**Kick-off: two-glove inert gas glovebox with its own purifier**

Battery and catalyst laboratories handle powders and metals that air or moisture spoils. They need a closed chamber of nitrogen or argon, worked through two gloves, that keeps its own gas clean. We plan 300 a year at a works cost of at most $18,000.

**Space**
- Floor space with everything shut: 2.4 m wide and 1.25 m deep. Mass: 500 kg at most.
- Chamber inside: at least 1.05 m wide, 0.7 m deep at the floor and 0.8 m high.
- Users stand or sit on a high stool. Arm openings 1.1 to 1.35 m above the floor; knee room 200 mm deep and 900 mm wide.
- It takes standard gloves with 220 mm cuffs.

**Gas**
- Oxygen and water each under 1 ppm, day and night, in rooms of 15 to 30 °C. The whole filling is cleaned at least 40 times an hour.
- When the purifier is spent it must recover on site within 18 hours.
- The chamber works up to 10 mbar above or below room pressure. A gas supply that sticks open must not burst it.
- No oil vapour may reach the gas.

**Goods**
- An instrument 250 x 250 x 450 mm, 8 kg, must be inside within 20 minutes, without spoiling the gas.
- Bottles 80 mm across and 250 mm long go in many times a day, each within 5 minutes.

**Site connections**
- Working gas at 5 to 6 bar and 5% hydrogen mixture at 0.3 to 0.4 bar, both in 10 mm tube.
- One 115 V, 20 A outlet, of which 16 A may be drawn for hours. A second outlet of 15 A may feed users' instruments in the chamber, 8 A together.
- Two spare ports for users' probes, ISO 2861 size 40.

**Service**
- The gas-cleaning equipment must come away for service while the chamber stays where it is.

Please propose the layout, with a verdict on each point above.

**Design reasoning**

**What the memo means in forces**

1. **Load cases.** I size the chamber for 20 mbar, because a stuck supply has to be let out above the 10 mbar working range. On the 1074 x 800 mm window that is 0.86 m² x 2000 Pa = 1.7 kN. A lock under vacuum is far worse: 1 bar on a seal 407 mm across gives 13 kN.

**Where the purifier can stand**

2. **Beside the stand, under the locks.** Under the chamber, a trolley 600 mm deep would leave 180 mm for the knees, not the 200 asked for. Behind the 780 mm deep stand, a 600 mm trolley makes 1380 mm, over the 1250 allowed. Beyond the locks, it adds 600 mm to a machine that already spans 2110 mm. So the locks leave the right wall high up, and a trolley 600 x 820 mm carries purifier, pump and electrics beneath them. It has four braked castors and rolls away once its pipes, hoses and cables are undone.

**A tight box from thin sheet**

3. **Shell.** Two folded sheets of 3 mm stainless 304 are welded together. 5 mm plate would add about 4.3 m² x 2 mm x 8 kg = 69 kg. My mass estimate is 400 kg, but a cautious sum of the pieces comes near 450, so the thicker plate could break the 500 kg limit.

4. **Ends.** They are bolted on, so the right panel gets its lock fittings flat on the bench. The left end flange has 64 welded studs about 50 mm apart; the right one has 62, since a lock's flange covers two places. Their collars stop the panel 2 mm off the flange and press a 3 mm foam gasket to that gap.

5. **Window.** It leans back 7°. A 10 mm polycarbonate pane, 40 studs and a folded frame close it. Bars 14 mm high round the pane keep the seal face straight and limit the gasket's squeeze.

**Goods in, air out**

6. **Vacuum, not flushing.** Flushing the 74 litre lock about 20,000-fold clean takes ten volumes, 740 litres, and leaves air in packaging. Three evacuations use 222 litres. A 15 m³/h pump needs 74 / 250 x ln 1000 = 2 minutes for each. A 5 m³/h pump would use 18 of the 20 minutes. It is a dry scroll pump, so it brings no oil to the gas.

7. **Two locks.** The large one has a 390 mm bore. Bottles get their own lock, 150 mm in bore and 400 long; it holds 7 litres, a tenth of the gas.

8. **Large doors.** Clamps round the rim would be many grips for a gloved hand. Instead one M16 spindle presses the middle of the door from a hinged bar, whose other end hooks over a pin. One and a half turns free it.
   - 170 N on a knob 94 mm out gives 16 N m, or about 5 kN.
   - The bar then carries 5000 x 500 / 4 = 625,000 N mm. Its 40 x 40 section, about 5600 mm³ beside the nut, sees 110 MPa, or 174 with the 7.8 kN of two strong hands. 6061-T6 yields near 275.
   - The 12 mm door sees 33 MPa at its centre under vacuum, and I estimate 75 more from 5 kN on the spindle, or 117 from 7.8 kN; the screw holes there raise it locally. At 6 mm it would be four times as much, past yield.

**Keeping the gas below 1 ppm**

9. **One column.** Two would let one work while the other recovers, but need a second vessel, filling, heater and pair of valves. The cost aim decides for one; circulation stops during recovery. It holds 4.5 kg of copper catalyst between two layers of molecular sieve, 10 kg in all.

10. **Heat from inside.** A 700 W heater sits in a central well with six aluminium fins. No pellet is then more than about 52 mm from hot metal, against 95 mm with a bare well. Heating 10 kg by 230 K takes about 2.3 MJ, 55 minutes without losses, so the time goes mostly into flushing and cooling.

11. **Blower sealed in with the gas.** An outside motor needs a shaft seal that can leak. Here motor and impeller share a sealed can. At 15,000 rpm the 112 mm impeller's tips run at 88 m/s.

12. **Pipes with a 36 mm bore.** The next smaller flange size in common use has 24 mm and costs (36/24)⁴ = 5 times the pressure at each bend. Size 40 also matches the users' ports.

13. **Valves that fail shut.** Working gas lifts three poppets: 0.5 MPa on 1143 mm² gives 570 N before friction, against a 330 N spring.

14. **A supply stuck open.** A 2 mm orifice limits filling to about 210 l/min. The roof valve opens by weight: 0.42 N on a seat 19 mm across at the middle of its rim is 15 mbar.

15. **Current.** Pump 7 A, heater 6.1, control 1.5 and lamp 0.4 make 15 A. The blower's 4 A would pass 16, so it stands while the column heats.

**Making 300 a year**

- The heater's fins and the square section of the main valves are sawn from extrusions. No other piece made for this machine needs a die or mould; that also serves the cost.
- Chamber, cabinet, deck and trays: laser-cut and folded sheet, with reliefs at closed corners.
- Stand: sawn tube, 60 x 40 x 3 and 40 x 40 x 3, welded and coated.
- Pipe flanges, pins and spindles: turned. Pipes: bent on a mandrel, the two long ones at one radius, 60 mm.
- Lock doors, valve block and most parts of the main valves: machined 6061.
- Bought: pump, blower motor, controls, probes, solenoid valves, gloves, filters, gas springs, castors, O-rings and hoses.

**Order of assembly**

1. Weld and coat stand and sheet parts; leak-test the vessels.
2. Fit castors and feet, then bolt down the shell.
3. Fit shelves, end panels, locks, doors and filters while the front is open.
4. Mount the glove ports in the pane, close the window, fit gloves and lamp hood.
5. Fill the column upside down, layer by layer, bolt on its base and turn it over.
6. Build up the trolley, roll it in and lock its brakes.
7. Clamp pipes and hoses, wire, hang the cabinet door, test and purge.

**Verdict on the memo**

- Works cost: not costed. The single column, the few dies and the shared pipe size serve it.
- Floor space: met, 2.11 m by about 1.1 m; 2.21 m wide with the large tray drawn out.
- Mass: estimated at 400 to 450 kg; to be weighed.
- Chamber: met between the walls, 1180 mm between end flanges, 773 deep at the floor, 930 high. Filters and lock doors stand up to 0.25 m into that room, so the full 1.05 m is not free everywhere. The buyer has to say whether it must be.
- Arm openings: met, 1.22 m. Knee room: met, 240 mm deep and 1000 wide even between the castors. Cuffs: met, 220 mm ports.
- Purity: to be tested in circulation, in rooms at 15 and at 30 °C; missed while the column recovers, since nothing then cleans the gas. Does the buyer accept that pause, or pay for a second column? The trolley has no room left for one, and the blower running meanwhile would bring the 15 A to 19, over the 16 allowed; I would first have to solve both, then price and weigh it.
- 40 changes an hour (32 m³/h) and recovery in 18 hours: to be tested.
- Working pressure: to be tested. The pane is the softest wall.
- Stuck supply: to be tested; I expect about 18 mbar.
- Oil: the pump is dry; vapour from the grease in the blower's sealed bearings is to be tested.
- Instrument: missed with all shelves fitted. It fits the tray, which is 287 mm wide inside, with 275 mm of height at the instrument's corners. But the lowest shelf ends 170 mm from the lock, in the instrument's path, and must be unscrewed first. Pushed against the tray's rear edge, the instrument comes within 135 mm of the shelf's back, so the shelf, 220 mm deep, stands 85 mm in its path. At 120 mm it would clear the path by 15, at the cost of storage; where the goods it no longer holds can go has to be worked out. The tray's rails are laid out for 10 kg. Time to be tested.
- Bottles: size met; time to be tested.
- Site gas and outlets: met for the 10 mm fittings and the instruments, with a 10 A breaker for their 8 A. The machine's 15 A are a sum of ratings, close to the 16 allowed: to be measured, and a weaker heater fitted if they pass it.
- Spare ports: met, two.
- Service: met, the trolley rolls out.

**What I can't accept yet**

- Nothing relieves underpressure, since such a valve would let air in. The large lock refills from the chamber and takes nearly a tenth of its gas, so its valve must be opened slowly. Opened fast, it could pull the chamber down by some 85 mbar, so a relief valve must admit working gas, not air, before the 20 mbar I size for. Stuck open, it may pass no more than the 210 l/min that the roof valve lets out, so an orifice must hold the lock's refill below that. The supply's 2 mm orifice passes 210 l/min at 7 bar absolute, so one of 4 mm would pass 210 x 4 / 7 = 120 l/min at 1 bar; the refill valve's own 6 mm bore passes 270. I have still to find the orifice's place, and to size the relief valve. It must also keep up with the pump if the valve block's valve from chamber to vacuum sticks open: that one's 4.5 mm seat passes up to 210 x 5.06 / 7 = 150 l/min. So the relief valve belongs between 150 and 210 l/min.
- No interlock stops a user opening both doors of a lock. Air can set metal powders alight, so each lock needs one that holds either door shut while the other is open, and the inner one also until the lock's air has been pumped out. It must also keep the pump off a lock whose inner door is open: at up to 250 l/min the pump would draw the chamber down faster than the relief valve may refill it.
- The main switch does not cut the instrument sockets, which have their own outlet. It must cut them too, through its two free poles, or someone will take live sockets for dead.

**Open points**

- Still to be worked out, and not yet in the model that follows: relief valve with its gas line, refill orifice, interlocks, socket wiring, shallower shelf.
- All five hold up its release, and so do the buyer's answers on the free width and the second column.

design.py (build123d, millimetres) builds the pieces and their assembly, and ends with product, the parts list, where each made piece names the folder of its shop programs. Its other words: bodies: what moves as one, the first standing still; joins: how the copies of a body hold; joints: a tree, each at 0 in the pose drawn; stops: copies that meet at the end of a range; loops: pins that close a linkage; springs: their two ends; order: each copy with the way it comes from, and how far; show: about six seconds of the product at work; carries: the load of its use; yearly: how many are made in a year; spec: the ratings, loads, sizes and flows of such a product; drives: what moves each axis; tools: tool points with their payload; harnesses: wires and cables with their ends, holds and runs, cut to length. Part 1 of 13:

FILE: design.py
"""Two-glove inert gas glovebox with two vacuum locks and a purifier trolley."""
from math import acos, cos, degrees, floor, hypot, radians, sin, sqrt, tan

from build123d import *


# ---------------------------------------------------------------- sizes
# Stand
WIDTH, DEPTH, STAND_H = 1200, 780, 970
HALF = WIDTH / 2
TUBE_W, TUBE_H, TUBE_WALL = 40, 60, 3
LEG_X, LEG_Z = HALF - TUBE_W / 2, 68
LEG_YS = (TUBE_H / 2, DEPTH - TUBE_H / 2)
RAIL_Z = STAND_H - TUBE_W / 2
LOW_TOP, LOW_SHELF_Y, LOW_SHELF_T, CASTOR_PAD_T, FOOT_PLATE_T = 170, 262, 2.5, 10, 12
LOW_Z = LOW_TOP - TUBE_H / 2
CASTOR_D, CASTOR_H, CASTOR_TRAIL, CASTOR_YS = 75, 100, 28, (155, DEPTH - 155)
CASTOR_W, CASTOR_RIM_D, CASTOR_FORK_W, CASTOR_SHEET, CASTOR_RACE_D, CASTOR_RACE_Z = 30, 62, 38, 3, 46, 90
CASTOR_PLATE, CASTOR_SEAT_L, CASTOR_BOLTS = (60, 76), 80, [(x, y) for x in (-22, 22) for y in (-30, 30)]
FOOT_D, FOOT_H, FOOT_STEM_L = 66, 17, 70
CASTOR_STEM_L, CASTOR_HOLE, RIVET_NUT_D, RIVET_NUT_L = 15, 12, 9, 12
BRACKET_W, BRACKET_T, BRACKET_PITCH, BRACKET_X, BRACKET_YS = 150, 4, 75, 458, (248, 636)
SPIGOT_YS, SPIGOT_D, SPIGOT_HOLE, SPIGOT_TAP, BOSS_D, BOSS_H, VENT_D = (120, DEPTH - 120), 22, 30, 16, 14, 12, 4
SHELL_BOLT_HOLE, SHELL_WASHER = 16, (28, 3, 9)  # spigots and bolts have 4 of play a side, for the welds of shell and stand
# Chamber
BOX_H, LEAN = 936, 7
WALL = 3  # shell and end panels
TOP, FLOOR, BACK = STAND_H + BOX_H, STAND_H + WALL, DEPTH - WALL
END_GASKET, END_FLANGE, END_FLANGE_W = 2, 5, 33
STUD_COLLAR = (11, END_GASKET)  # the end panels are drawn down on these
PANEL_X = HALF - WALL
SHELL_X = PANEL_X - END_GASKET
END_BOLT_INSET, END_BOLT_GAPS = 16, (15, 18, 13, 18)
WINDOW_W, WINDOW_H, WINDOW_V = 1074, 800, 470  # v runs up the leaning front
PANE_LAP, PANE_T, PANE_GASKET, FRAME_W, FRAME_T = 26, 10, 4, 50, 3
PANE_FACE = PANE_GASKET + PANE_T
STUD_OUT, STUD_PITCH, FOAM_FREE = 34, 100, 1.5  # foam seals are half as thick again as their gaps
WINDOW_BAR_T, WINDOW_BAR_OVER = 8, 15
PORT_X, PORT_V, PORT_D, PORT_L, PORT_WALL, PORT_RING_D, PORT_RING_T = 232, 248, 220, 70, 8, 268, 28
PORT_THREAD, PORT_THREAD_L, PORT_NUT_H, PORT_NUT_PCD = 230, 30, 18, 248
CUFF_GROOVES, CUFF_DEPTH, GLOVE_SKIN, GLOVE_SWAY = (35, 48, 61), 4, 0.8, 25  # 4
CUFF_ROOT = PORT_D - 2 * CUFF_DEPTH
CUFF_BEAD, CUFF_RING = (CUFF_ROOT - 0.2, 7), (190, 7)  # bore and cord: the bead as it sits, the rings as they are bought
HOOD_T, HOOD_STUD_Y, HOOD_STUD_XS = 1.5, 140, (-520, -100, 100, 520)
HOOD = [(155, TOP + HOOD_T), (-38, TOP + HOOD_T), (-54, 1774), (3, 1740)]  # y, z outside
LAMP_Y, LAMP_SCREW_X, LAMP_GLAND_Y = 5, 400, 60
LAMP_TUBE_D, LAMP_TUBE_L, LAMP_DROP, LAMP_PINS = 26, 895, 62, [(-6.35, 0), (6.35, 0)]  # T8 tube with G13 caps
SHELF_L, SHELF_D, SHELF_T, SHELF_X, SHELF_ZS = 1000, 220, 2.5, -85, (1170, 1438, 1706)
SHELF_PAD_XS, SHELF_SCREW_ZS, SHELF_PAD_T = (-470, 0, 470), (16, 42), 8
FEED_Z, FEED_XS, TRANSMITTER_L, FEEDTHROUGH_L = 1067, (-330, -110, 110, 220), 50, 42
STRIP, SOCKET_XS, STRIP_SWITCH_X = Vector(-108, BACK - 25, FLOOR), range(-230, 71, 75), 222
STRIP_L, STRIP_FOOT_L, STRIP_FOOT_T = 544, 24, 2
STIFFENER, STIFFENER_WALL, STIFFENER_Z = 25, 2, 1442
LEFT_PORT, REAR_PORT, FLOOR_PORT = Vector(-HALF, 110, 1055), Vector(-440, DEPTH, FEED_Z), Vector(445, 655, STAND_H)
FILTER_PORT_L, FILTER_SEAT, FILTER_BORE, FILTER_THREAD_L = 50, 32, 34, 20
PURGE_PORT = Vector(455, 260, TOP)
PURGE_D, PURGE_BORE, PURGE_H, PURGE_THREAD = 34, 22, 40, 30
PURGE_TIP, PURGE_SOCKET, PURGE_GASKET = 14, 16, (28, 2.5)  # the gasket on the stub's tip is squeezed 20% when the valve lands on the shoulder
DUCT_T, DUCT_Y, DUCT_ZS, DUCT_STUD_ZS = 1.5, 732, (950, 1835), (1030, 1500, 1780)
DUCT_GAP, LEG_DUCT_Y, LEG_DUCT_ZS, LEG_DUCT_STUD_ZS = 24, 742, (300, 900), (360, 840)
# Large lock
LOCK_Y, LOCK_Z, LOCK_BORE, LOCK_OD, LOCK_L = 490, 1238, 390, 396, 600
LOCK_IN, LOCK_OUT = 585, 1206
LOCK_TUBE_X = 600
LOCK_FLANGE_D, LOCK_FLANGE_T, LOCK_PCD, LOCK_STUDS = 486, 10, 460, 12
DOOR_D, DOOR_T, DOOR_EDGE, RING_T, LUG_THREAD_L = 424, 12, 3, 12, 11.5
RING_BAND, RING_L, RING_SOCKET, LUG_STUD_L = 22, 32, 3, 26
BAR_ANGLE, PIVOT_R, TAIL = 50, 250, 72
BAR_W, BAR_T, BAR_GAP, BAR_EDGE = 40, 40, 38, 1.5
BAR_OUT = BAR_GAP + BAR_T
HUB_S, SPOKE_LEAN, SPOKE_L, SPOKE_START = 87, 20, 100, 52
SPOKE_HOLE, SPOKE_KNURL = 9.97, (9, 20)
CAP_PCD, CAP_H, NUT_COLLAR, SPINDLE_THREAD_L = 44, 12, 10, 64
CAP_SCREW_SEAT, THRUST_PAD_T, NUT_D, NUT_L, HUB_PIN_Z, HUB_PIN_L, BAR_PLAY = (10, 6), 2, 20, 20, 7, 40, 0.1
PIVOT_WASHER_D, PIVOT_WASHER_T, PIVOT_WASHER_BORE, HUB_H, HUB_WASHER = 40, 4, 10.5, 32, (22, 2, 6.6)
STRUT_L, STRUT_STROKE, STRUT_S, STRUT_ANGLES = 230, 117, 27, (76, 80.5)
EYE_HALF, SHOULDER_L, EYE_SPACER, STRUT_PIN_FLATS, STRUT_THREAD = 5, 16, (13, 5.8, 8.2), 17, 10
PIN_D, PIVOT_D, BUSH_D, CATCH_D, SPINDLE_D, SPINDLE_HEAD, HUB_BORE, HUB_D, SPOKE_D, CAP_D = 35, 20, 24, 16, 16, 26, 13, 44, 10, 60
RUNNING, PRESSED, EYE_TAP, SHORT_TAP = 0.05, 0.04, 12, 7.5  # play, interference, and thread depths
POST, POST_WALL, POST_X, POST_Y, POST_TOP = 40, 2, 1174, 692, 1748
GAUGE_X, RELIEF_X, VACUUM_X, REFILL_PORT_X = 907, 897, 997, 896
TRAY_L, TRAY_W, TRAY_T, TRAY_DROP, TAPE_T, TRAY_RAIL_H = 575, 290, 1.5, 127.6, 0.5, 23
STOP_D, TRAY_STOP_X, MINI_STOP_X, MINI_TRAY_DROP, MINI_TRAY_PLAY, MINI_GUIDE_Z = 10, 277, 183, 46.25, 1.5, 15
REFILL, REFILL_SPAN, VALVE_PORT = Vector(984, 253, 1272), 150, 15
REFILL_Z, REFILL_BOX_Y, MINI_BOX_Y = 1022, 650, 268
# Mini lock
MINI_Y, MINI_Z, MINI_BORE, MINI_OD, MINI_IN, MINI_L = 142, 1106, 150, 160, 480, 400
MINI_FLANGE_D, MINI_FLANGE_BORE, MINI_PCD, MINI_STUDS, MINI_DOOR_D = 220, MINI_OD + 0.3, 198, 8, 166
MINI_WALL_HOLE = 168  # clears the bead of the flange's weld
# Mini doors: points are (h, s), h from the door's middle toward the latch and s out of the mouth
MINI_HINGE, EYE_PITCH, HINGE_D, LATCH_PIN_D = (-95, 6), 36, 6, 5
BOW, BOW_PITCH, BOW_R, BOW_D, BOW_END_S, BOW_THREAD_L, BOW_LIFT = (92, 32), 28, 7.5, 5, -30, 32, 20
HINGE_LUG_S, LATCH_LUG_S, MINI_LUG_W, LUG_SHOULDER, LUG_CROWN = (-23, -3), (-23, -8), 54, 100, 106
TRUNNION_D, TRUNNION_HOLE, TRUNNION_FLATS, TRUNNION_FLAT_W, BOW_HOLE, NUT_SINK, NUT_SINK_OFF = 10, 10.2, 8, 11, 5.5, 12, 1.3
COLLAR_S, COLLAR_SEAT, COLLAR_D, COLLAR_EAR, COLLAR_SCREW_Y, COLLAR_GAP, COLLAR_PLAY = (-18, -3), 157, 174, (8, 199), 93, 1, 1
EYE_D, EYE_W, EYE_BOLT_LS, EAR_TIP, HINGE_PIN_L = 14, 7, (35, 30), -115, 45  # the inner eye bolts end 3 short of the large door's bar
NOSE_PIVOT, NOSE_PIN, LEVER_PIVOT, CRANK, CRANK_ANGLE, LEVER_END, LEVER_SWING = (68, 35), (66, 22), (34, 30), 8, -11, -55, 75
LATCH_W, LATCH_BASE_W, LATCH_ENDS, LATCH_FLOOR, LATCH_TOP, LEVER_W, LINK_T, SADDLE_D = 24, 44, (22, 76), 16, 42, 12, 2, 12
LATCH_SCREWS = [(h, y) for h in (31, 49, 67) for y in (-17, 17)]
PIN_TIGHT, PIN_FREE, HINGE_TIGHT, SIDE_PLAY, EAR_PLAY = 4.97, 5.05, 5.97, 0.1, 0.25
MINI_GAUGE_X, MINI_GAUGE_LEAN, MINI_VALVE, MINI_PLATE_YS = 748, 38, Vector(765, MINI_Y, 982), (14, 44)
# Touch panel
HMI_W, HMI_H, HMI_D, HMI = 300, 250, 72, Vector(842, 50, 1657)  # middle of the box's mouth
HMI_SCREWS = [(x, y) for x in (-102, 102) for y in (-114, 114)]
HMI_PIVOT, HMI_FORK_H, HMI_GLAND = Vector(651, 101, 1664), 114, Vector(739, 88, HMI.Z - HMI_H / 2)
FORK_T, ARM_W, ARM_EDGE, ARM_BORE, ARM_FLANGE_T, ARM_SCREW_ZS = 5, 20, 3, 10, 1, (-35, 35)
HMI_LID_T, HMI_TAB_T, HMI_SCREEN = 3, 6, (4, 17)
# Purifier
CAB_X, CAB_Y, CAB_Z, CAB, CAB_D, CAB_T, CAB_DOOR = 622, -12, 142, 600, 210, 1.5, 20
CAB_MID, CAB_RIGHT, CAB_FRONT, CAB_BACK, CAB_TOP = CAB_X + CAB / 2, CAB_X + CAB, CAB_Y + CAB_DOOR, CAB_Y + CAB_D, CAB_Z + CAB
CAB_HINGE, CAB_HINGE_ZS, CAB_DOOR_SWING = Vector(CAB_RIGHT - 7, CAB_Y + 7, 0), (182, 442, 702), 119
LATCH_X, LATCH_ZS, LATCH_TURN = 650, (217, 667), 90
CAB_GLAND, SWITCH = Vector(850, 100, CAB_TOP), Vector(CAB_RIGHT, 122, 594)
PLUG_YS, PLUG_Z, GROMMET_XS, FLOOR_GLAND_XS, ENTRY_Y, MAINS_D = (106, 130, 154, 178), 691, (964, 1050), (850, 1142), 100, 10.5
PLATE_X, PLATE_Y, PLATE_T, SWITCH_FIX = 917, 182, 2.5, 26
GLAND_PLATE, GLAND_PLATE_L, GLAND_PLATE_W, GLAND_PLATE_LAP, WALL_HOLE_D, WALL_HOLE_INSET = Vector(CAB_MID, 96, CAB_Z + CAB_T), 540, 148, 26, 8.7, 20
DECK_Z, DECK_D, DECK_T = 82, 820, 3
ROLLER_D, ROLLER_H, ROLLER_TRAIL, ROLLER_INSET = 50, 69, 20, 55
BRAKE_PIVOT, BRAKE_PIN_D, BRAKE_LIFT = Vector(8, 0, 51), 3, 8
COLUMN, COLUMN_D, COLUMN_H, JACKET_D = Vector(765, 415, DECK_Z), 219, 415, 270
COLUMN_LEG = 15
COLUMN_TOP = DECK_Z + COLUMN_LEG + COLUMN_H
COLUMN_IN, COLUMN_OUT = Vector(697, 435, 590), Vector(809, 370, 590)
COLUMN_UNIONS = (Vector(850, 420, COLUMN_TOP), Vector(745, 330, COLUMN_TOP), Vector(748, 364, COLUMN_TOP))  # lance, vent and bed sensor
BLOWER, BLOWER_D, BLOWER_TOP, MOUNT_H = Vector(804, 685, DECK_Z), 250, 350, 20
BLOWER_IN, BLOWER_OUT, BLOWER_FEED = Vector(868, 640, 376), Vector(732, 652, 405), Vector(862, 745, BLOWER_TOP)
PUMP, PUMP_INLET, PUMP_OUTLET = Vector(1082, 440, 245), Vector(1082, 440, 410), Vector(985, 440, 385)
PUMP_RAIL_XS, PUMP_RAIL_Y, PUMP_RAIL_L, PUMP_RAIL_W, PUMP_RAIL_T, PUMP_MOUNT_YS = (PUMP.X - 116, PUMP.X + 116), 578, 420, 30, 8, (440, 745)
PUMP_BOLTS = [(x, y) for x in PUMP_RAIL_XS for y in PUMP_MOUNT_YS]
PUMP_RAIL_SCREWS = [(x, PUMP_RAIL_Y + side * (PUMP_RAIL_L / 2 - 12)) for x in PUMP_RAIL_XS for side in (-1, 1)]
PUMP_FEET = [(x, y) for x in (-88, 88) for y in (85, 205)]
BLOCK_SPACER = (20, 22, 6.4)
BLOCK, BLOCK_L, BLOCK_T, BLOCK_H = Vector(945, CAB_BACK + BLOCK_SPACER[1], 490), 180, 36, 120
SOLENOID_XS, SOLENOID_ZS, BLOCK_SCREW_X, BLOCK_SCREW_Z = (-28, 53), (-40, -5, 30), 50, 20
REGULATOR, FLOWMETER, FLOWMETER_H, FLOWMETER_PORTS = Vector(1175, 288, 385), Vector(534, 225, 376), 134, (-51, 51)
METER_BOLT_Y, METER_BOLT_ZS, METER_BRACKET_T = 125, (370, 443), 2
METER_SCREW_ZS, METER_UNION_HOLE, METER_TAP = (-25, 25), 23, 7
# Main valves: z runs along the stem from the side port's axis
VALVE_W, VALVE_CORNER, VALVE_TOP, VALVE_CAP_W, VALVE_CAP_EDGE, VALVE_CAP_ZS = 66, 5, 24, 70, 2, (78, 94)
VALVE_PCD, VALVE_SCREW_SEAT, VALVE_TAP = 70, (11, 6.5), 13.5
VALVE_BORE, SEAT_Z, VALVE_PORT_SEAT, VALVE_SPIGOT, POPPET_LIFT = 56, -22, 2, 6, 14
DISC_D, DISC_T, DISC_HUB, DISC_H, STEM_D, STEM_THREAD, STEM_TAP, GUIDE_Z = 49, 6, 20, 18, 12, 10, 11.5, 11
CYLINDER_D, CYLINDER_FLOOR, PISTON_T, PISTON_HUB = 40, 35, 10, 24
SPRING_D, SPRING_WIRE, SPRING_COILS, SPRING_FREE, SPRING_SEAT_D, SPRING_TOP = 36, 3.4, 4, 59.5, 38, 89
AIR_D, AIR_X, AIR_SEAL_SEAT, AIR_PLUG_TAP, AIR_PLUG_L, PLUG_SEAL_T = 4, 25, 7.5, 5.5, 5, 1
# Pipework
PIPE_D, PIPE_BORE, BRANCH_HOLE, PIPE_R, STUB, KF_LEG = 40, 36, 32, 60, 30, 65
STUB_HOLE, RELIEF_BEND_R = PIPE_D + 0.1, 38
CLAMP_L, CLAMP_H, CLAMP_W, CLAMP_PITCH, CLAMP_PAD_T = 71, 58, 30, 52, 12  # DIN 3015-1, group 5
CLAMP_GAP, CLAMP_SCREW_SEAT = 1, 10
CROSS, UPPER_PIPE_Z, SIDE_PIPE_Z, ELBOW_Z, SIDE_JOINT_X = Vector(697, DEPTH + CLAMP_PAD_T + CLAMP_H / 2, 702), 862, 838, 789, -500
BUTTERFLY_L, MANIFOLD_L, MANIFOLD_CONE_L, MANIFOLD_PORT_Z, MANIFOLD_TURN = 64, 188, 38, 826, -27
KF = {40: (55, 41.2, PIPE_D, PIPE_BORE), 25: (40, 26.2, 28, 24), 50: (75, 52.2, 52, 48)}  # ISO 2861: outside, recess, tube, bore
LINE_D, LINE_BORE, LINE_R, UNION_SEAT, UNION_STUD, ELBOW_H, SLEEVE_GRIP = 10, 8, 22, 14, 12, 18, 18

# O-rings, bore and cord, and their grooves in cords: they are squeezed 24%
PORT_SEAL, FLANGE_SEAL, DOOR_SEAL, MINI_FLANGE_SEAL, MINI_DOOR_SEAL, CAN_SEAL, SEAT_SEAL = (244, 5), (434, 4), (402, 5), (172, 3), (151, 3.5), (208, 3), (7, 1.5)
SPIGOT_SEAL, STEM_SEAL, DISC_SEAL, PISTON_SEAL, AIR_SEAL = (52.5, 2), (9.5, 1.5), (37, 3.5), (35.5, 2.5), (4, 1.5)
COLUMN_SEAL, FEED_SEAL, UNION_SEAL = (218, 3), (20, 2), (12, 1.5)
GROOVE_W, GROOVE_DEPTH = 1.3, 0.76
DOVETAIL_D, DOVETAIL_ANGLE, DOVETAIL_NECK, DOVETAIL_ENTRY, DOVETAIL_DEPTH = 6.35, 60, 3.2, 6.4, 2.7  # the cutter, its hole and its groove, for a cord of 3.5
SEAL_PLAY, LEAD_IN, WELD_PLAY = 0.1, (0.5, 1.4), 0.2
# Threads and drills
PITCH = {4: 0.7, 5: 0.8, 6: 1, 8: 1.25, 10: 1.5, 12: 1.75, 16: 2}
CLEAR = {4: 4.5, 5: 5.5, 6: 6.6, 8: 9}  # ISO 273 medium
GLAND_HOLE, MAINS_GLAND_HOLE, CONDUIT_HOLE, GROMMET_HOLE, PLUG_HOLE = 16.5, 20.5, 32.5, 50, 12.5
FINE_PITCH, PORT_PITCH, G_QUARTER, SPANNER_HOLE = 1.5, 3, (13.16, 1.337), 6.5
RUN_OUT, CUTTING_EDGE = 2, 59  # pitches of relief or core hole behind a thread; half a drill's point

RIGHT, LEFT, REAR, FRONT, UP, DOWN = (Vector(v) for v in ((1, 0, 0), (-1, 0, 0), (0, 1, 0), (0, -1, 0), (0, 0, 1), (0, 0, -1)))
ZERO, CUT, OUT_OF_WINDOW = Vector(0, 0, 0), Mode.SUBTRACT, FRONT * 900
GREY, WHITE, PANEL_GREY, BLACK = "#cfd0c8 paint", "#eeeeec paint", "#c2c7c7 paint", "#1b1b1d paint"
STEEL, SHEET, INOX, TURNED_INOX, ALU, BRONZE = "mild steel S235", "steel DC01", "stainless steel 304", "stainless steel 303", "aluminium 6061-T6", "bronze CuSn12"
BRIGHT, ZINC = "stainless steel", "zinc steel"


# ---------------------------------------------------------------- features
def at(origin, z=UP, x=None):
    """A place, by its origin and the ways of its z and x."""
    z = Vector(z)
    return Plane(Vector(origin), x_dir=x if x is not None else (REAR if abs(z.X) > 0.99 else RIGHT - z * z.X), z_dir=z).location


def polar(r, angle):
    return r * cos(radians(angle)), r * sin(radians(angle))


def circle_of(d, n, start=0):
    return [polar(d / 2, start + 360 * k / n) for k in range(n)]


def half_chord(d, off):
    return sqrt((d / 2) ** 2 - off ** 2)


def block(x0, x1, y0, y1, z0, z1, mode=Mode.ADD):
    with Locations((x0, y0, z0)):
        Box(x1 - x0, y1 - y0, z1 - z0, align=Align.MIN, mode=mode)


def rod(d, z0, z1, *places, mode=Mode.ADD):
    """A cylinder along z of each place."""
    with Locations(*(places or [ZERO])), Locations((0, 0, (z0 + z1) / 2)):
        Cylinder(d / 2, abs(z1 - z0), mode=mode)


def drill(d, z0, z1, *places):
    rod(d, z0, z1, *places, mode=CUT)


def outline(points):
    """A sketch through corners (x, y) or (x, y, radius); a negative radius is a chamfer."""
    with BuildSketch() as sketch:
        with BuildLine():
            Polyline(*[p[:2] for p in points], close=True)
        make_face()
        for p in points:
            if len(p) > 2 and p[2]:
                (fillet if p[2] > 0 else chamfer)(sketch.vertices().sort_by_distance((p[0], p[1], 0))[0], abs(p[2]))
    return sketch.sketch


def oblong(w, h, r=0, x=0, y=0):
    return [(x + a * w / 2, y + b * h / 2, r) for a, b in ((-1, -1), (1, -1), (1, 1), (-1, 1))]


def mirrored(half):
    return half + [(-x, y) for x, y in half[::-1]]


def slab(points, z0, z1, on=Plane.XY, mode=Mode.ADD):
    """An outline on a plane, extruded from z0 to z1."""
    plane = on if isinstance(on, Plane) else Plane(on)
    extrude(plane.offset(z0) * outline(points), z1 - z0, dir=plane.z_dir, mode=mode)


def hexagon(flats, z0, z1, on=Plane.XY, mode=Mode.ADD):
    slab(circle_of(flats / cos(radians(30)), 6), z0, z1, on, mode)


def turned(profile, on=Location(), mode=Mode.ADD):
    """A profile of (r, z) revolved about z of a place."""
    revolve(on * (Plane.XZ * outline(profile)), Axis(on.position, Plane(on).z_dir), mode=mode)


def steps(*rows, bore=0):
    """The profile of a shaft from z = rows[0] through lands (diameter, up to z)."""
    z, profile = rows[0], [(bore / 2, rows[0])]
    for d, end in rows[1:]:
        profile += [(d / 2, z), (d / 2, end)]
        z = end
    return profile + [(bore / 2, z)]


def threaded_end(d, shoulder, tip, pitch=None):
    """The profile of a thread from its relief at the shoulder to its chamfered tip."""
    pitch = pitch or PITCH[d]
    root, start = d / 2 - 0.7 * pitch, shoulder + RUN_OUT * pitch * (1 if tip > shoulder else -1)
    return [(root, shoulder), (root, start), (d / 2, start), (d / 2, tip, -0.7 * pitch)]


def drilled(d, depth, *places):
    """A blind hole with its point, down z of each place."""
    for where in places:
        turned([(0, 0), (d / 2, 0), (d / 2, -depth), (0, -depth - d / 2 / tan(radians(CUTTING_EDGE)))], where, CUT)


def tapped(d, depth, *places, pitch=None):
    """A blind thread with its core hole, down z of each place."""
    pitch = pitch or PITCH[d]
    drill(d, -depth, 0, *places)
    drilled(d - pitch, depth + RUN_OUT * pitch, *places)


def folded(points, t, r=None):
    """The section of a folded sheet whose metal lies left of the line through points; r is the inside radius."""
    r, line = r or t, [Vector(p) for p in points]
    ways = [(b - a).normalized() for a, b in zip(line, line[1:])]
    near, far = [], []
    for p, a, b in zip(line, [ways[0], *ways], [*ways, ways[-1]]):
        q, turn = p + UP.cross(a + b) * (t / (1 + a.dot(b))), a.cross(b).Z
        radii = (0, 0) if abs(turn) < 1e-6 else (r + t, r) if turn > 0 else (r, r + t)
        near.append((p.X, p.Y, radii[0]))
        far.append((q.X, q.Y, radii[1]))
    return near + far[::-1]


def channel(w, h, t, r=None):
    return folded([(-w / 2, h), (-w / 2, 0), (w / 2, 0), (w / 2, h)], t, r)


def pan(w, d, h, t):
    """A sheet on z = 0 with four edges folded up, relieved and closed at the corners."""
    gap = 0.2
    slab(channel(w, h, t), -d / 2 + 2 * t + gap, d / 2 - 2 * t - gap, Plane.XZ)
    slab(channel(d, h, t), -w / 2 + 2 * t + gap, w / 2 - 2 * t - gap, Plane.YZ)
    with GridLocations(w - t, 0, 2, 1), Locations((0, 0, (h + 2 * t + gap) / 2)):
        Box(t, d - 2 * t - 2 * gap, h - 2 * t - gap)
    with GridLocations(0, d - t, 1, 2), Locations((0, 0, (h + 2 * t + gap) / 2)):
        Box(w, t, h - 2 * t - gap)


def box_tube(w, h, wall, z0, z1):
    slab(oblong(w, h, wall + 1), z0, z1)
    slab(oblong(w - 2 * wall, h - 2 * wall, 1), z0, z1, mode=CUT)


def swept_tube(path, d, bore):
    with BuildPart() as part:
        with BuildSketch(Plane(path @ 0, z_dir=path % 0)):
            Circle(d / 2)
            if bore:
                Circle(bore / 2, mode=CUT)
        sweep(path=path)
    return part.part


def bent_tube(points, d, bore, r):
    """A tube or rod bent at r through points, with its origin on the first."""
    with BuildLine() as path:
        FilletPolyline(*[Vector(p) - Vector(points[0]) for p in points], radius=r)
    return swept_tube(path.wire(), d, bore)


def kf_profile(size, length, bore=None):
    """ISO 2861 small flange: its face on z = 0, its neck running to -length."""
    outside, recess, tube, clear = KF[size]
    inner, back = (clear if bore is None else bore) / 2, 3 + (outside - tube) / 2 * tan(radians(15))
    return [(inner, -KF_RECESS), (recess / 2, -KF_RECESS), (recess / 2, 0), (outside / 2, 0), (outside / 2, -3), (tube / 2, -back), (tube / 2, -length), (inner, -length)]


def groove_section(seal, z, way):
    bore, cord = seal
    return oblong(GROOVE_W * cord, GROOVE_DEPTH * cord, 0, (bore + GROOVE_W * cord) / 2, z + way * GROOVE_DEPTH * cord / 2)


def groove(seal, z, way):
    turned(groove_section(seal, z, way), mode=CUT)


def piston_groove(seal, bore, z):
    """The groove of an O-ring that seals outward against a bore."""
    turned(oblong(2 * GROOVE_DEPTH * seal[1], GROOVE_W * seal[1], 0, bore / 2, z), mode=CUT)


def lead_in(bore, mouth, way=1):
    """The end of a bore's profile, coned so that an O-ring slides in."""
    return [(bore / 2, mouth - way * LEAD_IN[1]), (bore / 2 + LEAD_IN[0], mouth), (0, mouth)]


def dovetail(seal):
    """A groove in the face z = 0 whose mouth is 8% narrower than the cord, so that it keeps its ring. The hole lets the cutter in, and a pick under the ring."""
    r, mouth = sum(seal) / 2, DOVETAIL_D / 2 - DOVETAIL_DEPTH / tan(radians(DOVETAIL_ANGLE))
    turned([(r - mouth, 0), (r + mouth, 0), *[(r + side * DOVETAIL_D / 2, DOVETAIL_DEPTH, 0.05) for side in (1, -1)]], mode=CUT)
    drill(DOVETAIL_ENTRY, 0, DOVETAIL_DEPTH, (0, r))


def seated(seal, z, way):
    return Pos(0, 0, z + way * GROOVE_DEPTH * seal[1] / 2)


# ---------------------------------------------------------------- the list of pieces
PIECES, PLACES, JOINS = {}, {}, []


def thread(d, pitch, z0, z1, male=False, on=Location()):
    return {"male": male, "d": d, "pitch": pitch, "from": (on * Pos(0, 0, z0)).position, "to": (on * Pos(0, 0, z1)).position}


def place(name, *places):
    """Adds copies of a piece, and gives their names."""
    before = len(PLACES.setdefault(name, []))
    PLACES[name] += places
    return [f"{name}-{before + k + 1}" for k in range(len(places))]


def made(name, material, finish, *places, **more):
    PIECES[name] = {"folder": name.lower().replace(" ", "_"), "material": material, "finish": finish, **more}
    return place(name, *places)


def bought(name, what, finish, *places, **more):
    PIECES[name] = {"bought": what, "finish": finish, **more}
    return place(name, *places)


def seals(name, size, *places, material="rubber FKM"):
    return bought(name, "ORING {}x{}".format(*size), "black rubber", *places, material=material)


def join(kind, these, those):
    """Joins these, in even shares, to those."""
    JOINS.extend([copy, those[k * len(those) // len(these)], kind] for k, copy in enumerate(these))


def put(names, way=None, travel=60, **more):
    return {"put": names, **({"from": way, "travel": travel} if way is not None else {}), **more}


def lead(names, *moves, **more):
    return {"put": names, "path": list(moves), **more}


def group(name, *order):
    return {"group": name, "steps": list(order)}


def place_of(copy):
    name, k = copy.rsplit("-", 1)
    return PLACES[name][int(k) - 1]


def copies(name, shape):
    return [where * shape for where in PLACES[name]]


# ---------------------------------------------------------------- standard parts
FLATS = {5: 8, 6: 10, 8: 13, 10: 16, 12: 18}
STUD_FLANGE_T, STUD_HOLE, STUD_SINK, WASHER_T, SET_SCREW_L, THIN_NUT_T = 0.8, 7, 10.5, 1.6, 8, 6


def hex_bolt(d, length):
    with BuildPart() as part:
        hexagon(FLATS[d], 0, {6: 4, 8: 5.3}[d])
        rod(d, -length, 0)
    return part.part


def cap_screw(d, length):
    with BuildPart() as part:
        turned(steps(-length, (d, 0), (1.5 * d + 1, d)))
        hexagon(d - 1, d / 2, d, mode=CUT)
    return part.part


def button_screw(d, length):
    head, high = {4: (7.6, 2.2), 5: (9.5, 2.75), 6: (10.5, 3.3)}[d]
    with BuildPart() as part:
        turned([(0, -length), (d / 2, -length), (d / 2, 0), (head / 2, 0), (head / 2, 0.4), (0.36 * head, 0.75 * high), (0.42 * d, high), (0, high)])
        hexagon(0.6 * d, high / 3, high, mode=CUT)
    return part.part


def nut(d, high):
    with BuildPart() as part:
        hexagon(FLATS[d], 0, high)
        drill(d, 0, high)
    return part.part


def dome_nut(d):
    r = 0.475 * FLATS[d]
    with BuildPart() as part:
        hexagon(FLATS[d], 0, 0.8 * d)
        turned([(0, 0), (r, 0), (r, 2 * d, r - 0.3), (0, 2 * d)])
        drill(d, 0, 1.3 * d)
    return part.part


def disc(d, high, bore=0):
    with BuildPart() as part:
        turned(steps(0, (d, high), bore=bore))
    return part.part


def o_ring(bore, cord):
    with BuildPart() as part:
        Torus((bore + cord) / 2, cord / 2)
    return part.part


def make_dome_nut_m6():
    return dome_nut(6)


def make_dome_nut_m10():
    return dome_nut(10)


def make_nut_m5():
    return nut(5, 4.7)


def make_nut_m6():
    return nut(6, 5.2)


def make_nut_m12():
    return nut(12, 10.8)


def make_thin_nut_m12():
    return nut(12, THIN_NUT_T)


def lock_nut(d, high, over_all):
    with BuildPart() as part:
        add(nut(d, high))
        turned(steps(high, (FLATS[d] - 1, over_all), bore=d))
    return part.part


def make_lock_nut_m6():
    return lock_nut(6, 5.2, 7)


def make_lock_nut_m8():
    return lock_nut(8, 6.8, 9.2)


def make_washer_m6():
    return disc(12, WASHER_T, 6.4)


def make_bolt_m6x12():
    return hex_bolt(6, 12)


def make_bolt_m6x20():
    return hex_bolt(6, 20)


def make_bolt_m8x16():
    return hex_bolt(8, 16)


def make_bolt_m8x25():
    return hex_bolt(8, 25)


def make_bolt_m8x130():
    return hex_bolt(8, 130)


def make_screw_m5x12():
    return cap_screw(5, 12)


def make_screw_m6x50():
    return cap_screw(6, 50)


def make_screw_m6x75():
    return cap_screw(6, 75)


def make_screw_m4x6():
    return button_screw(4, 6)


def make_screw_m4x10():
    return button_screw(4, 10)


def make_screw_m4x16():
    return button_screw(4, 16)


def make_screw_m5x8():
    return button_screw(5, 8)


def make_screw_m6x10():
    return button_screw(6, 10)


def make_screw_m6x12():
    return button_screw(6, 12)


def make_screw_m6x16():
    return button_screw(6, 16)


def make_screw_m6x35():
    return button_screw(6, 35)


def make_tapping_screw():
    with BuildPart() as part:
        turned([(0, -9.5), (0.4, -9.5), (2.1, -6), (2.1, 0), (4, 0), (4, 3.5, -1.4), (0, 3.5)])
        hexagon(3, 1.5, 3.5, mode=CUT)
    return part.part


def make_set_screw_m5x8():
    with BuildPart() as part:
        rod(5, -SET_SCREW_L, 0)
        hexagon(2.5, -3, 0, mode=CUT)
    return part.part


def stud(length, collar=(7.5, STUD_FLANGE_T)):
    with BuildPart() as part:
        turned(steps(0, collar, (6, length)))
    return part.part


def make_weld_stud_m6x12():
    return stud(12)


def make_weld_stud_m6x16():
    return stud(16)


def make_collar_stud_m6x8():
    return stud(8, STUD_COLLAR)


def make_collar_stud_m6x12():
    return stud(12, STUD_COLLAR)


def make_collar_stud_m6x16():
    return stud(16, STUD_COLLAR)


EARTH_COLLAR, LUG_T, LOCK_WASHER_T = 6, 1, 0.7


def make_earth_stud():
    with BuildPart() as part:
        turned(steps(0, (13, EARTH_COLLAR), (6, 16)))
    return part.part


def make_lock_washer():
    with BuildPart() as part:
        turned(steps(0, (11, LOCK_WASHER_T), bore=6.4))
        with PolarLocations(5.5, 12):
            Box(2.4, 0.6, 2 * LOCK_WASHER_T, mode=CUT)
    return part.part


def make_rivet_nut():
    with BuildPart() as part:
        turned(steps(-RIVET_NUT_L, (RIVET_NUT_D, 0), bore=6))
        drill(7.5, -4, 0)
    return part.part


for standard, labels in {"DIN1587": ("Dome nut M6", "Dome nut M10"), "ISO4032": ("Nut M5", "Nut M6", "Nut M12"), "ISO4035": ("Thin nut M12",), "ISO7040": ("Lock nut M6", "Lock nut M8"),
                         "ISO7089": ("Washer M6",), "ISO4017": ("Bolt M6x12", "Bolt M6x20", "Bolt M8x16", "Bolt M8x25"), "ISO4762": ("Screw M5x12", "Screw M6x50", "Screw M6x75"), "ISO4026": ("Set screw M5x8",),
                         "ISO7380": ("Screw M4x6", "Screw M4x10", "Screw M4x16", "Screw M5x8", "Screw M6x10", "Screw M6x12", "Screw M6x16", "Screw M6x35")}.items():
    for label in labels:
        bought(label, f"{standard} {label.split()[-1]}", BRIGHT)
for kind, what, start, lengths in (("Weld", "weld stud ISO 13918 PT", STUD_FLANGE_T, (12, 16)), ("Collar", "large-flange weld stud", END_GASKET, (8, 12, 16))):
    for length in lengths:
        bought(f"{kind} stud M6x{length}", f"{what} M6 x {length}, A2", BRIGHT, material=INOX, threads=[thread(6, PITCH[6], start, length, True)])
bought("Bolt M8x130", "hexagon bolt with plain shank DIN 931 M8 x 130, A2", BRIGHT, material=INOX, threads=[thread(8, PITCH[8], -102, -130, True)])
bought("Tapping screw", "TAPPING 4.2x9.5", ZINC)
bought("Rivet nut", "blind rivet nut M6, knurled, flush head", ZINC, material=STEEL, threads=[thread(6, PITCH[6], -4, -RIVET_NUT_L)])


def studs(name, places, wall, sunk=0):
    """Studs that are shot onto a wall, so that no hole passes its seal by"""
    names = raised(name, places, -sunk)
    join("weld", names, wall)
    return names


def raised(name, places, z):
    return place(name, *[where * Pos(0, 0, z) for where in places])


# ---------------------------------------------------------------- small flanges and fittings
KF_GAP, KF_RECESS = 3.9, 2.5  # the centring ring's web, and the seat of its lip


def kf_part(size, length, bore=None):
    with BuildPart() as part:
        turned(kf_profile(size, length, bore))
    return part.part


def make_kf40_flange():
    return kf_part(40, STUB - KF_GAP / 2)


def make_kf25_flange():
    return kf_part(25, STUB - KF_GAP / 2)


def make_kf50_flange():
    return kf_part(50, STUB - KF_GAP / 2)


def make_kf40_blank():
    return kf_part(40, 6, 0)


def make_kf40_adapter():
    return kf_part(40, 6, LINE_BORE)


def kf_ring(size):
    lip, web = (KF[size][1] - 0.2) / 2, KF_GAP / 2
    with BuildPart() as part:
        turned(oblong(1, 2 * web + 4, 0, lip - 0.5))
        turned(oblong(5.4, 5, 2.3, lip + 2.5))  # the O-ring, squeezed 22%
    return part.part


def kf_clamp(size, side):
    """One jaw of a hinged clamp ring; the jaw on side 1 carries the wing nut."""
    rim, bore = KF[size][0] / 2, KF[size][2] / 2 + 2
    root, mouth = (3 + KF_GAP / 2 + (rim - r) * tan(radians(15)) for r in (rim + 2, bore))
    with BuildPart() as part:
        turned([(bore, -8), (rim + 6, -8, 2), (rim + 6, 8, 2), (bore, 8), (bore, mouth), (rim + 2, root), (rim + 2, -root), (bore, -mouth)])
        slab(oblong(12, 18, 4, -rim - 9), -6, 6)  # hinge
        slab(oblong(14, 18, 2, rim + 10), -6, 6)  # lugs, swing bolt and wing nut
        rod(8, 9, 20, at((rim + 11, 0, 0), REAR))
        slab([(rim + 8, 16), (rim + 14, 16), (rim + 24, 29, 2), (rim + 11, 23), (rim - 2, 29, 2)], -1.5, 1.5)
        split(bisect_by=Plane.XZ, keep=Keep.BOTTOM if side > 0 else Keep.TOP)
    return part.part


def make_kf40_ring():
    return kf_ring(40)


def make_kf25_ring():
    return kf_ring(25)


def make_kf50_ring():
    return kf_ring(50)


def make_kf40_clamp():
    return kf_clamp(40, 1)


def make_kf40_clamp_jaw():
    return kf_clamp(40, -1)


def make_kf25_clamp():
    return kf_clamp(25, 1)


def make_kf25_clamp_jaw():
    return kf_clamp(25, -1)


def make_kf50_clamp():
    return kf_clamp(50, 1)


def make_kf50_clamp_jaw():
    return kf_clamp(50, -1)


made("KF40 blank", INOX, BRIGHT)
for kf in KF:
    made(f"KF{kf} flange", INOX, BRIGHT)
    bought(f"KF{kf} ring", f"centring ring KF{kf} with FKM O-ring", "black rubber", material="rubber FKM")
    for label in (f"KF{kf} clamp", f"KF{kf} clamp jaw"):
        bought(label, f"hinged clamp KF{kf} with wing nut", BRIGHT, material=INOX)


def face(point, way):
    """The place of a flange that looks along way into the joint at point."""
    return at(Vector(point) - way * (KF_GAP / 2), way)


def flange(size, point, way, on):
    name = place(f"KF{size} flange", face(point, way))
    join("weld", name, on)
    return name


def coupling(size, point, way, first, second, wing=None, away=()):
    """Ring and clamp between two flanges; way leads from the first to the second, and away leads the jaw into the open. Gives the ring's step and the clamp's steps."""
    where = at(point, way, wing)
    ring, clamp, jaw = (place(f"KF{size} {part}", where) for part in ("ring", "clamp", "clamp jaw"))
    join("clamp", (clamp + jaw) * 2, first + second)
    return put(ring, way, 8), [lead(jaw, Plane(where).y_dir * -40, *away), put(clamp, Plane(where).y_dir, 40)]


def gland_nut(on):
    """The nut and seat of a cutting-ring fitting for 10 mm tube."""
    hexagon(19, UNION_SEAT - 2, UNION_SEAT + 12, on)
    drill(LINE_D, UNION_SEAT, UNION_SEAT + 12, on)


def make_weld_union():
    with BuildPart() as part:
        rod(14, 0, UNION_SEAT)
        gland_nut(Location())
        drill(LINE_BORE, 0, UNION_SEAT)
    return part.part


def make_male_union():
    with BuildPart() as part:
        turned(steps(-UNION_STUD, (12, 0), (14, UNION_SEAT)))
        hexagon(19, 0, 6)
        groove(UNION_SEAL, 0, 1)
        gland_nut(Location())
        drill(LINE_BORE, -UNION_STUD, UNION_SEAT)
    return part.part


def make_weld_elbow():
    mouth = at((0, 0, ELBOW_H), RIGHT)
    with BuildPart() as part:
        rod(14, 0, ELBOW_H)
        block(-8, UNION_SEAT, -8, 8, ELBOW_H - 8, ELBOW_H + 8)
        gland_nut(mouth)
        drill(LINE_BORE, 0, ELBOW_H + 5)
        drill(LINE_BORE - 1, 0, UNION_SEAT, mouth)
    return part.part

def make_male_elbow():
    with BuildPart() as part:
        add(make_weld_elbow())
        rod(12, -UNION_STUD, 0)
        hexagon(19, 0, 6)
        groove(UNION_SEAL, 0, 1)
        drill(LINE_BORE, -UNION_STUD, 6)
    return part.part


def make_union_seal():
    return o_ring(*UNION_SEAL)


def union_seals(unions):
    """The rings under the shoulders of screwed-in fittings"""
    return seals("Union seal", UNION_SEAL, *[place_of(union) * seated(UNION_SEAL, 0, 1) for union in unions])


def make_hose_sleeve():
    return disc(17, 2 * SLEEVE_GRIP, LINE_D)


def gland(d, bore, flats, high):
    with BuildPart() as part:
        hexagon(flats, 0, 5)
        hexagon(flats, 8, 0.7 * high)
        turned([(0, -8), (d / 2, -8), (d / 2, 8), (flats / 2 - 0.5, 8), (flats / 2 - 0.5, high, 4), (0, high)])
        drill(bore, 9, high)
        drill(min(bore, d - 8), -8, 9)
    return part.part


def make_conduit_gland():
    return gland(32, 28, 39, 32)


def make_cable_gland():
    return gland(16, 8, 20, 24)


def make_mains_gland():
    return gland(20, MAINS_D, 24, 24)


def gland_lock_nut(d, flats):
    with BuildPart() as part:
        hexagon(flats, 0, 5)
        drill(d, 0, 5)
    return part.part


def make_conduit_nut():
    return gland_lock_nut(32, 39)


def make_cable_gland_nut():
    return gland_lock_nut(16, 20)


def make_mains_gland_nut():
    return gland_lock_nut(20, 24)


bought("Weld union", "weld-on cutting-ring union, 10 mm tube", BRIGHT, material=INOX)
bought("Weld elbow", "weld-on cutting-ring elbow, 10 mm tube", BRIGHT, material=INOX)
bought("Male union", "cutting-ring union M12 x 1.5, 10 mm tube", BRIGHT, material=INOX, threads=[thread(12, FINE_PITCH, 0, -UNION_STUD, True)])
bought("Male elbow", "cutting-ring elbow M12 x 1.5, 10 mm tube", BRIGHT, material=INOX, threads=[thread(12, FINE_PITCH, 0, -UNION_STUD, True)])
bought("Conduit gland", "conduit fitting M32", "#8b9097 plastic", material="PA6", threads=[thread(32, FINE_PITCH, 0, -8, True)])
bought("Conduit nut", "lock nut M32 x 1.5", "#8b9097 plastic", material="PA6", threads=[thread(32, FINE_PITCH, 0, 5)])
bought("Cable gland", "cable gland M16", "#9aa0a6 plastic", material="PA6", threads=[thread(16, FINE_PITCH, 0, -8, True)])
bought("Cable gland nut", "lock nut M16 x 1.5", "#9aa0a6 plastic", material="PA6", threads=[thread(16, FINE_PITCH, 0, 5)])
bought("Mains gland", "cable gland M20, for 6 to 12", "#9aa0a6 plastic", material="PA6", threads=[thread(20, FINE_PITCH, 0, -8, True)])
bought("Mains gland nut", "lock nut M20 x 1.5, polyamide", "#9aa0a6 plastic", material="PA6", threads=[thread(20, FINE_PITCH, 0, 5)])


def corrugated(path, d, depth, pitch, wall):
    """A corrugated wall along a path, beginning and ending on a crest."""
    count = 2 * round(path.length / pitch)
    planes, across = [], Plane(ZERO, z_dir=path % 0).x_dir
    for k in range(count + 1):
        way = path % (k / count)
        across = (across - way * across.dot(way)).normalized()
        planes.append(Plane(path @ (k / count), across, way))
    outside, inside = ([Edge.make_circle(d / 2 - depth * (k % 2) - under, plane) for k, plane in enumerate(planes)] for under in (0, wall))
    skins = [Face.make_surface_from_curves(a, b) for rings in (outside, inside) for a, b in zip(rings, rings[1:])]
    return Solid(Shell(skins + [Face(Wire(outside[k]), [Wire(inside[k])]) for k in (0, -1)])).fix()


def metal_hose(size, points, start, end):
    """A corrugated hose between two small-flange joints, with its origin on the first."""
    line = [Vector(p) - Vector(points[0]) for p in points]
    path = Edge.make_spline([start * STUB, *line[1:-1], line[-1] - end * STUB], [start, end], scale=False)
    with BuildPart() as part:
        add(corrugated(path, KF[size][2] - 0.5, 0.9, 9, 0.4), clean=False)  # shallow, coarse corrugations
        for cuff in (face(ZERO, -start), face(line[-1], end)):
            add(cuff * kf_part(size, STUB - 1.5), clean=False)
    return part.part


def plain_hose(points, start, end, d):
    """A smooth hose with a 10 mm tube stub and a ferrule at each end, with its origin on the first."""
    line, tail = [Vector(p) - Vector(points[0]) for p in points], 38
    with BuildPart() as part:
        with BuildLine() as path:
            Spline(start * tail, *line[1:-1], line[-1] - end * tail, tangents=[start, end], tangent_scalars=[1, 1])
        with BuildSketch(Plane(start * tail, z_dir=start)):
            Circle(d / 2)
            Circle(LINE_BORE / 2 + 1, mode=CUT)
        sweep(path=path.wire())
        for ferrule in (at(ZERO, start), at(line[-1], -end)):
            turned(steps(0, (LINE_D, SLEEVE_GRIP), (d + 2, tail + 0.5), bore=LINE_BORE), ferrule)
    return part.part


# ---------------------------------------------------------------- stand
def make_leg():
    with BuildPart() as part:
        box_tube(TUBE_W, TUBE_H, TUBE_WALL, 0, STAND_H - LEG_Z)
    return part.part


def make_long_rail():
    with BuildPart() as part:
        box_tube(TUBE_H, TUBE_W, TUBE_WALL, TUBE_W - HALF, HALF - TUBE_W)
        drill(VENT_D, 0, TUBE_W, at(ZERO, FRONT))  # weld vent
    return part.part


def make_top_side_rail():
    with BuildPart() as part:
        box_tube(TUBE_W, TUBE_W, TUBE_WALL, 0, DEPTH - 2 * TUBE_H)
        drill(SPIGOT_HOLE, 0, TUBE_W, *[at((0, 0, y - TUBE_H), FRONT) for y in SPIGOT_YS])
        drill(SHELL_BOLT_HOLE, 0, TUBE_W, *[at((0, 0, y - TUBE_H), REAR) for y in SPIGOT_YS])
    return part.part


def make_low_side_rail():
    with BuildPart() as part:
        box_tube(TUBE_W, TUBE_H, TUBE_WALL, 0, DEPTH - 2 * TUBE_H)
    return part.part


def make_bracket_rail():
    with BuildPart() as part:
        add(make_low_side_rail())
        drill(RIVET_NUT_D, 0, TUBE_W, *[at((0, 0, y + side * BRACKET_PITCH / 2 - TUBE_H), LEFT) for y in BRACKET_YS for side in (-1, 1)])
    return part.part


LOW_SHELF_D = DEPTH - TUBE_H - LOW_SHELF_Y


def make_stand_shelf():
    with BuildPart() as part:
        slab(channel(LOW_SHELF_D, TUBE_H - 4, LOW_SHELF_T), TUBE_W - HALF, HALF - TUBE_W, Plane.YZ)
        drill(RIVET_NUT_D, -DEPTH, DEPTH, *[at((BRACKET_X + side * BRACKET_PITCH / 2, 0, TUBE_H / 2 - 2), REAR) for side in (-1, 1)])
    return part.part


def make_castor_seat():
    with BuildPart() as part:
        slab(oblong(CASTOR_PLATE[0], CASTOR_SEAT_L, 4), 0, CASTOR_PAD_T)
        drill(6, 0, CASTOR_PAD_T, *CASTOR_BOLTS)
    return part.part


def make_foot_plate():
    with BuildPart() as part:
        slab(oblong(TUBE_W, TUBE_H, 4), 0, FOOT_PLATE_T)
        drill(12, 0, FOOT_PLATE_T)
    return part.part


def make_tapped_boss():
    return disc(BOSS_D, BOSS_H, 6)


def make_levelling_foot():
    r, top = FOOT_D / 2, FOOT_H + FOOT_STEM_L
    with BuildPart() as part:
        turned([(0, 0), (r, 0, 2), (r, FOOT_H - 4, 10), (6, FOOT_H - 4), (6, top, -1), (0, top)])
        hexagon(17, FOOT_H - 4, FOOT_H)
    return part.part


def make_transport_bracket():
    with BuildPart() as part:
        slab(folded([(146, -66), (146, BRACKET_T), (-64, BRACKET_T)], BRACKET_T), -BRACKET_W / 2, BRACKET_W / 2, Plane.YZ)
        drill(CLEAR[6], 0, BRACKET_T, *[(side * BRACKET_PITCH / 2, y) for side in (-1, 1) for y in (-48, 0, 40)])
        drill(13, 140, 148, *[at((side * BRACKET_PITCH / 2, 0, -36), REAR) for side in (-1, 1)])
    return part.part


def make_castor_plate():
    """The top plate with the upper ball race."""
    with BuildPart() as part:
        slab(oblong(*CASTOR_PLATE, 8), CASTOR_H - CASTOR_SHEET, CASTOR_H)
        turned([(0, CASTOR_RACE_Z), (CASTOR_RACE_D / 2, CASTOR_RACE_Z, 2), (CASTOR_RACE_D / 2, CASTOR_H - 5), (CASTOR_RACE_D / 2 - 3, CASTOR_H - CASTOR_SHEET), (0, CASTOR_H - CASTOR_SHEET)])
        drill(CLEAR[6], CASTOR_RACE_Z, CASTOR_H, *CASTOR_BOLTS)
    return part.part


def wheel(side):
    """Turned from one side of its section."""
    with BuildPart() as part:
        turned(side + [(p[0], -p[1], *p[2:]) for p in side[::-1]])
    return part.part


def make_castor_fork():
    """Pressed from sheet: a round crown under the lower ball race, and two legs for the axle."""
    half, crown, toe = CASTOR_FORK_W / 2, CASTOR_RACE_Z - 5, CASTOR_D / 2 - 10
    with BuildPart() as part:
        for wall, mode in ((0, Mode.ADD), (CASTOR_SHEET, CUT)):
            with BuildSketch(), Locations((CASTOR_D / 2, 0)):
                SlotCenterToCenter(CASTOR_D, CASTOR_FORK_W - 2 * wall)
            extrude(amount=crown - wall, mode=mode)
        slab([(-half - 1, crown), (-half - 1, crown - 12), (CASTOR_TRAIL - 6, toe, 8), (CASTOR_TRAIL + 14, toe, 8), (half - 1, crown)], -CASTOR_FORK_W, CASTOR_FORK_W, Plane.XZ, Mode.INTERSECT)
        turned([(0, crown), (CASTOR_RACE_D / 2 - 1, crown, 1), (CASTOR_RACE_D / 2 - 1, CASTOR_RACE_Z, 3), (0, CASTOR_RACE_Z)])
        turned(steps(-half - 3, (13, -half), (8, half), (13, half + 3)), CASTOR_AXLE)
    return part.part


TYRE_SEAT = [(CASTOR_RIM_D / 2, CASTOR_W / 2), (CASTOR_RIM_D / 2, 6), (CASTOR_RIM_D / 2 + 2, 6)]  # the tyre is cast round a rib of the rim


def make_castor_wheel():
    half, hub, rim = CASTOR_W / 2, CASTOR_FORK_W / 2 - CASTOR_SHEET - 0.2, CASTOR_RIM_D / 2
    return wheel([(4.1, hub), (9, hub), (rim - 7, half), (rim - 6, half - 2), (rim - 4, half - 2), (rim - 3, half), *TYRE_SEAT])


def make_castor_tyre():
    return wheel([*TYRE_SEAT[::-1], (CASTOR_D / 2, CASTOR_W / 2, 5)])


TUB, TUB_H = Vector(-198, 455, LOW_TOP - 2), 305


def make_storage_tub():
    with BuildPart() as part:
        for wall, mode in ((0, Mode.ADD), (2, CUT)):
            loft([Pos(0, 0, wall) * outline(oblong(560 - 2 * wall, 350 - 2 * wall, 50)), Pos(0, 0, TUB_H) * outline(oblong(615 - 2 * wall, 395 - 2 * wall, 50))], mode=mode)
    return part.part


def make_tub_lid():
    with BuildPart() as part:
        slab(oblong(650, 425, 55), -12, 14)
        fillet(part.edges().group_by(Axis.Z)[-1], 8)
        slab(oblong(646, 421, 53), -12, 0, mode=CUT)
        slab(oblong(590, 365, 40), 2, 14, mode=CUT)
    return part.part


def make_tub_catch():
    with BuildPart() as part:
        slab(folded([(3, -35), (3, 17), (-28, 17)], 3, 8), -65, 65, Plane.XZ)
    return part.part


LEG_SPOTS = [(x, y) for x in (-LEG_X, LEG_X) for y in LEG_YS]
CASTOR_X, CASTOR_AXLE = HALF - CASTOR_PLATE[0] / 2, at((CASTOR_TRAIL, 0, CASTOR_D / 2), REAR)
CASTOR_TURNS, CASTOR_AT_DECK = (50, 90, 250, 90), 49.5
CASTOR_PLACES = [Pos(*spot) * Rot(0, 0, turn) for spot, turn in zip([(x, y) for x in (-CASTOR_X, CASTOR_X) for y in CASTOR_YS], CASTOR_TURNS)]
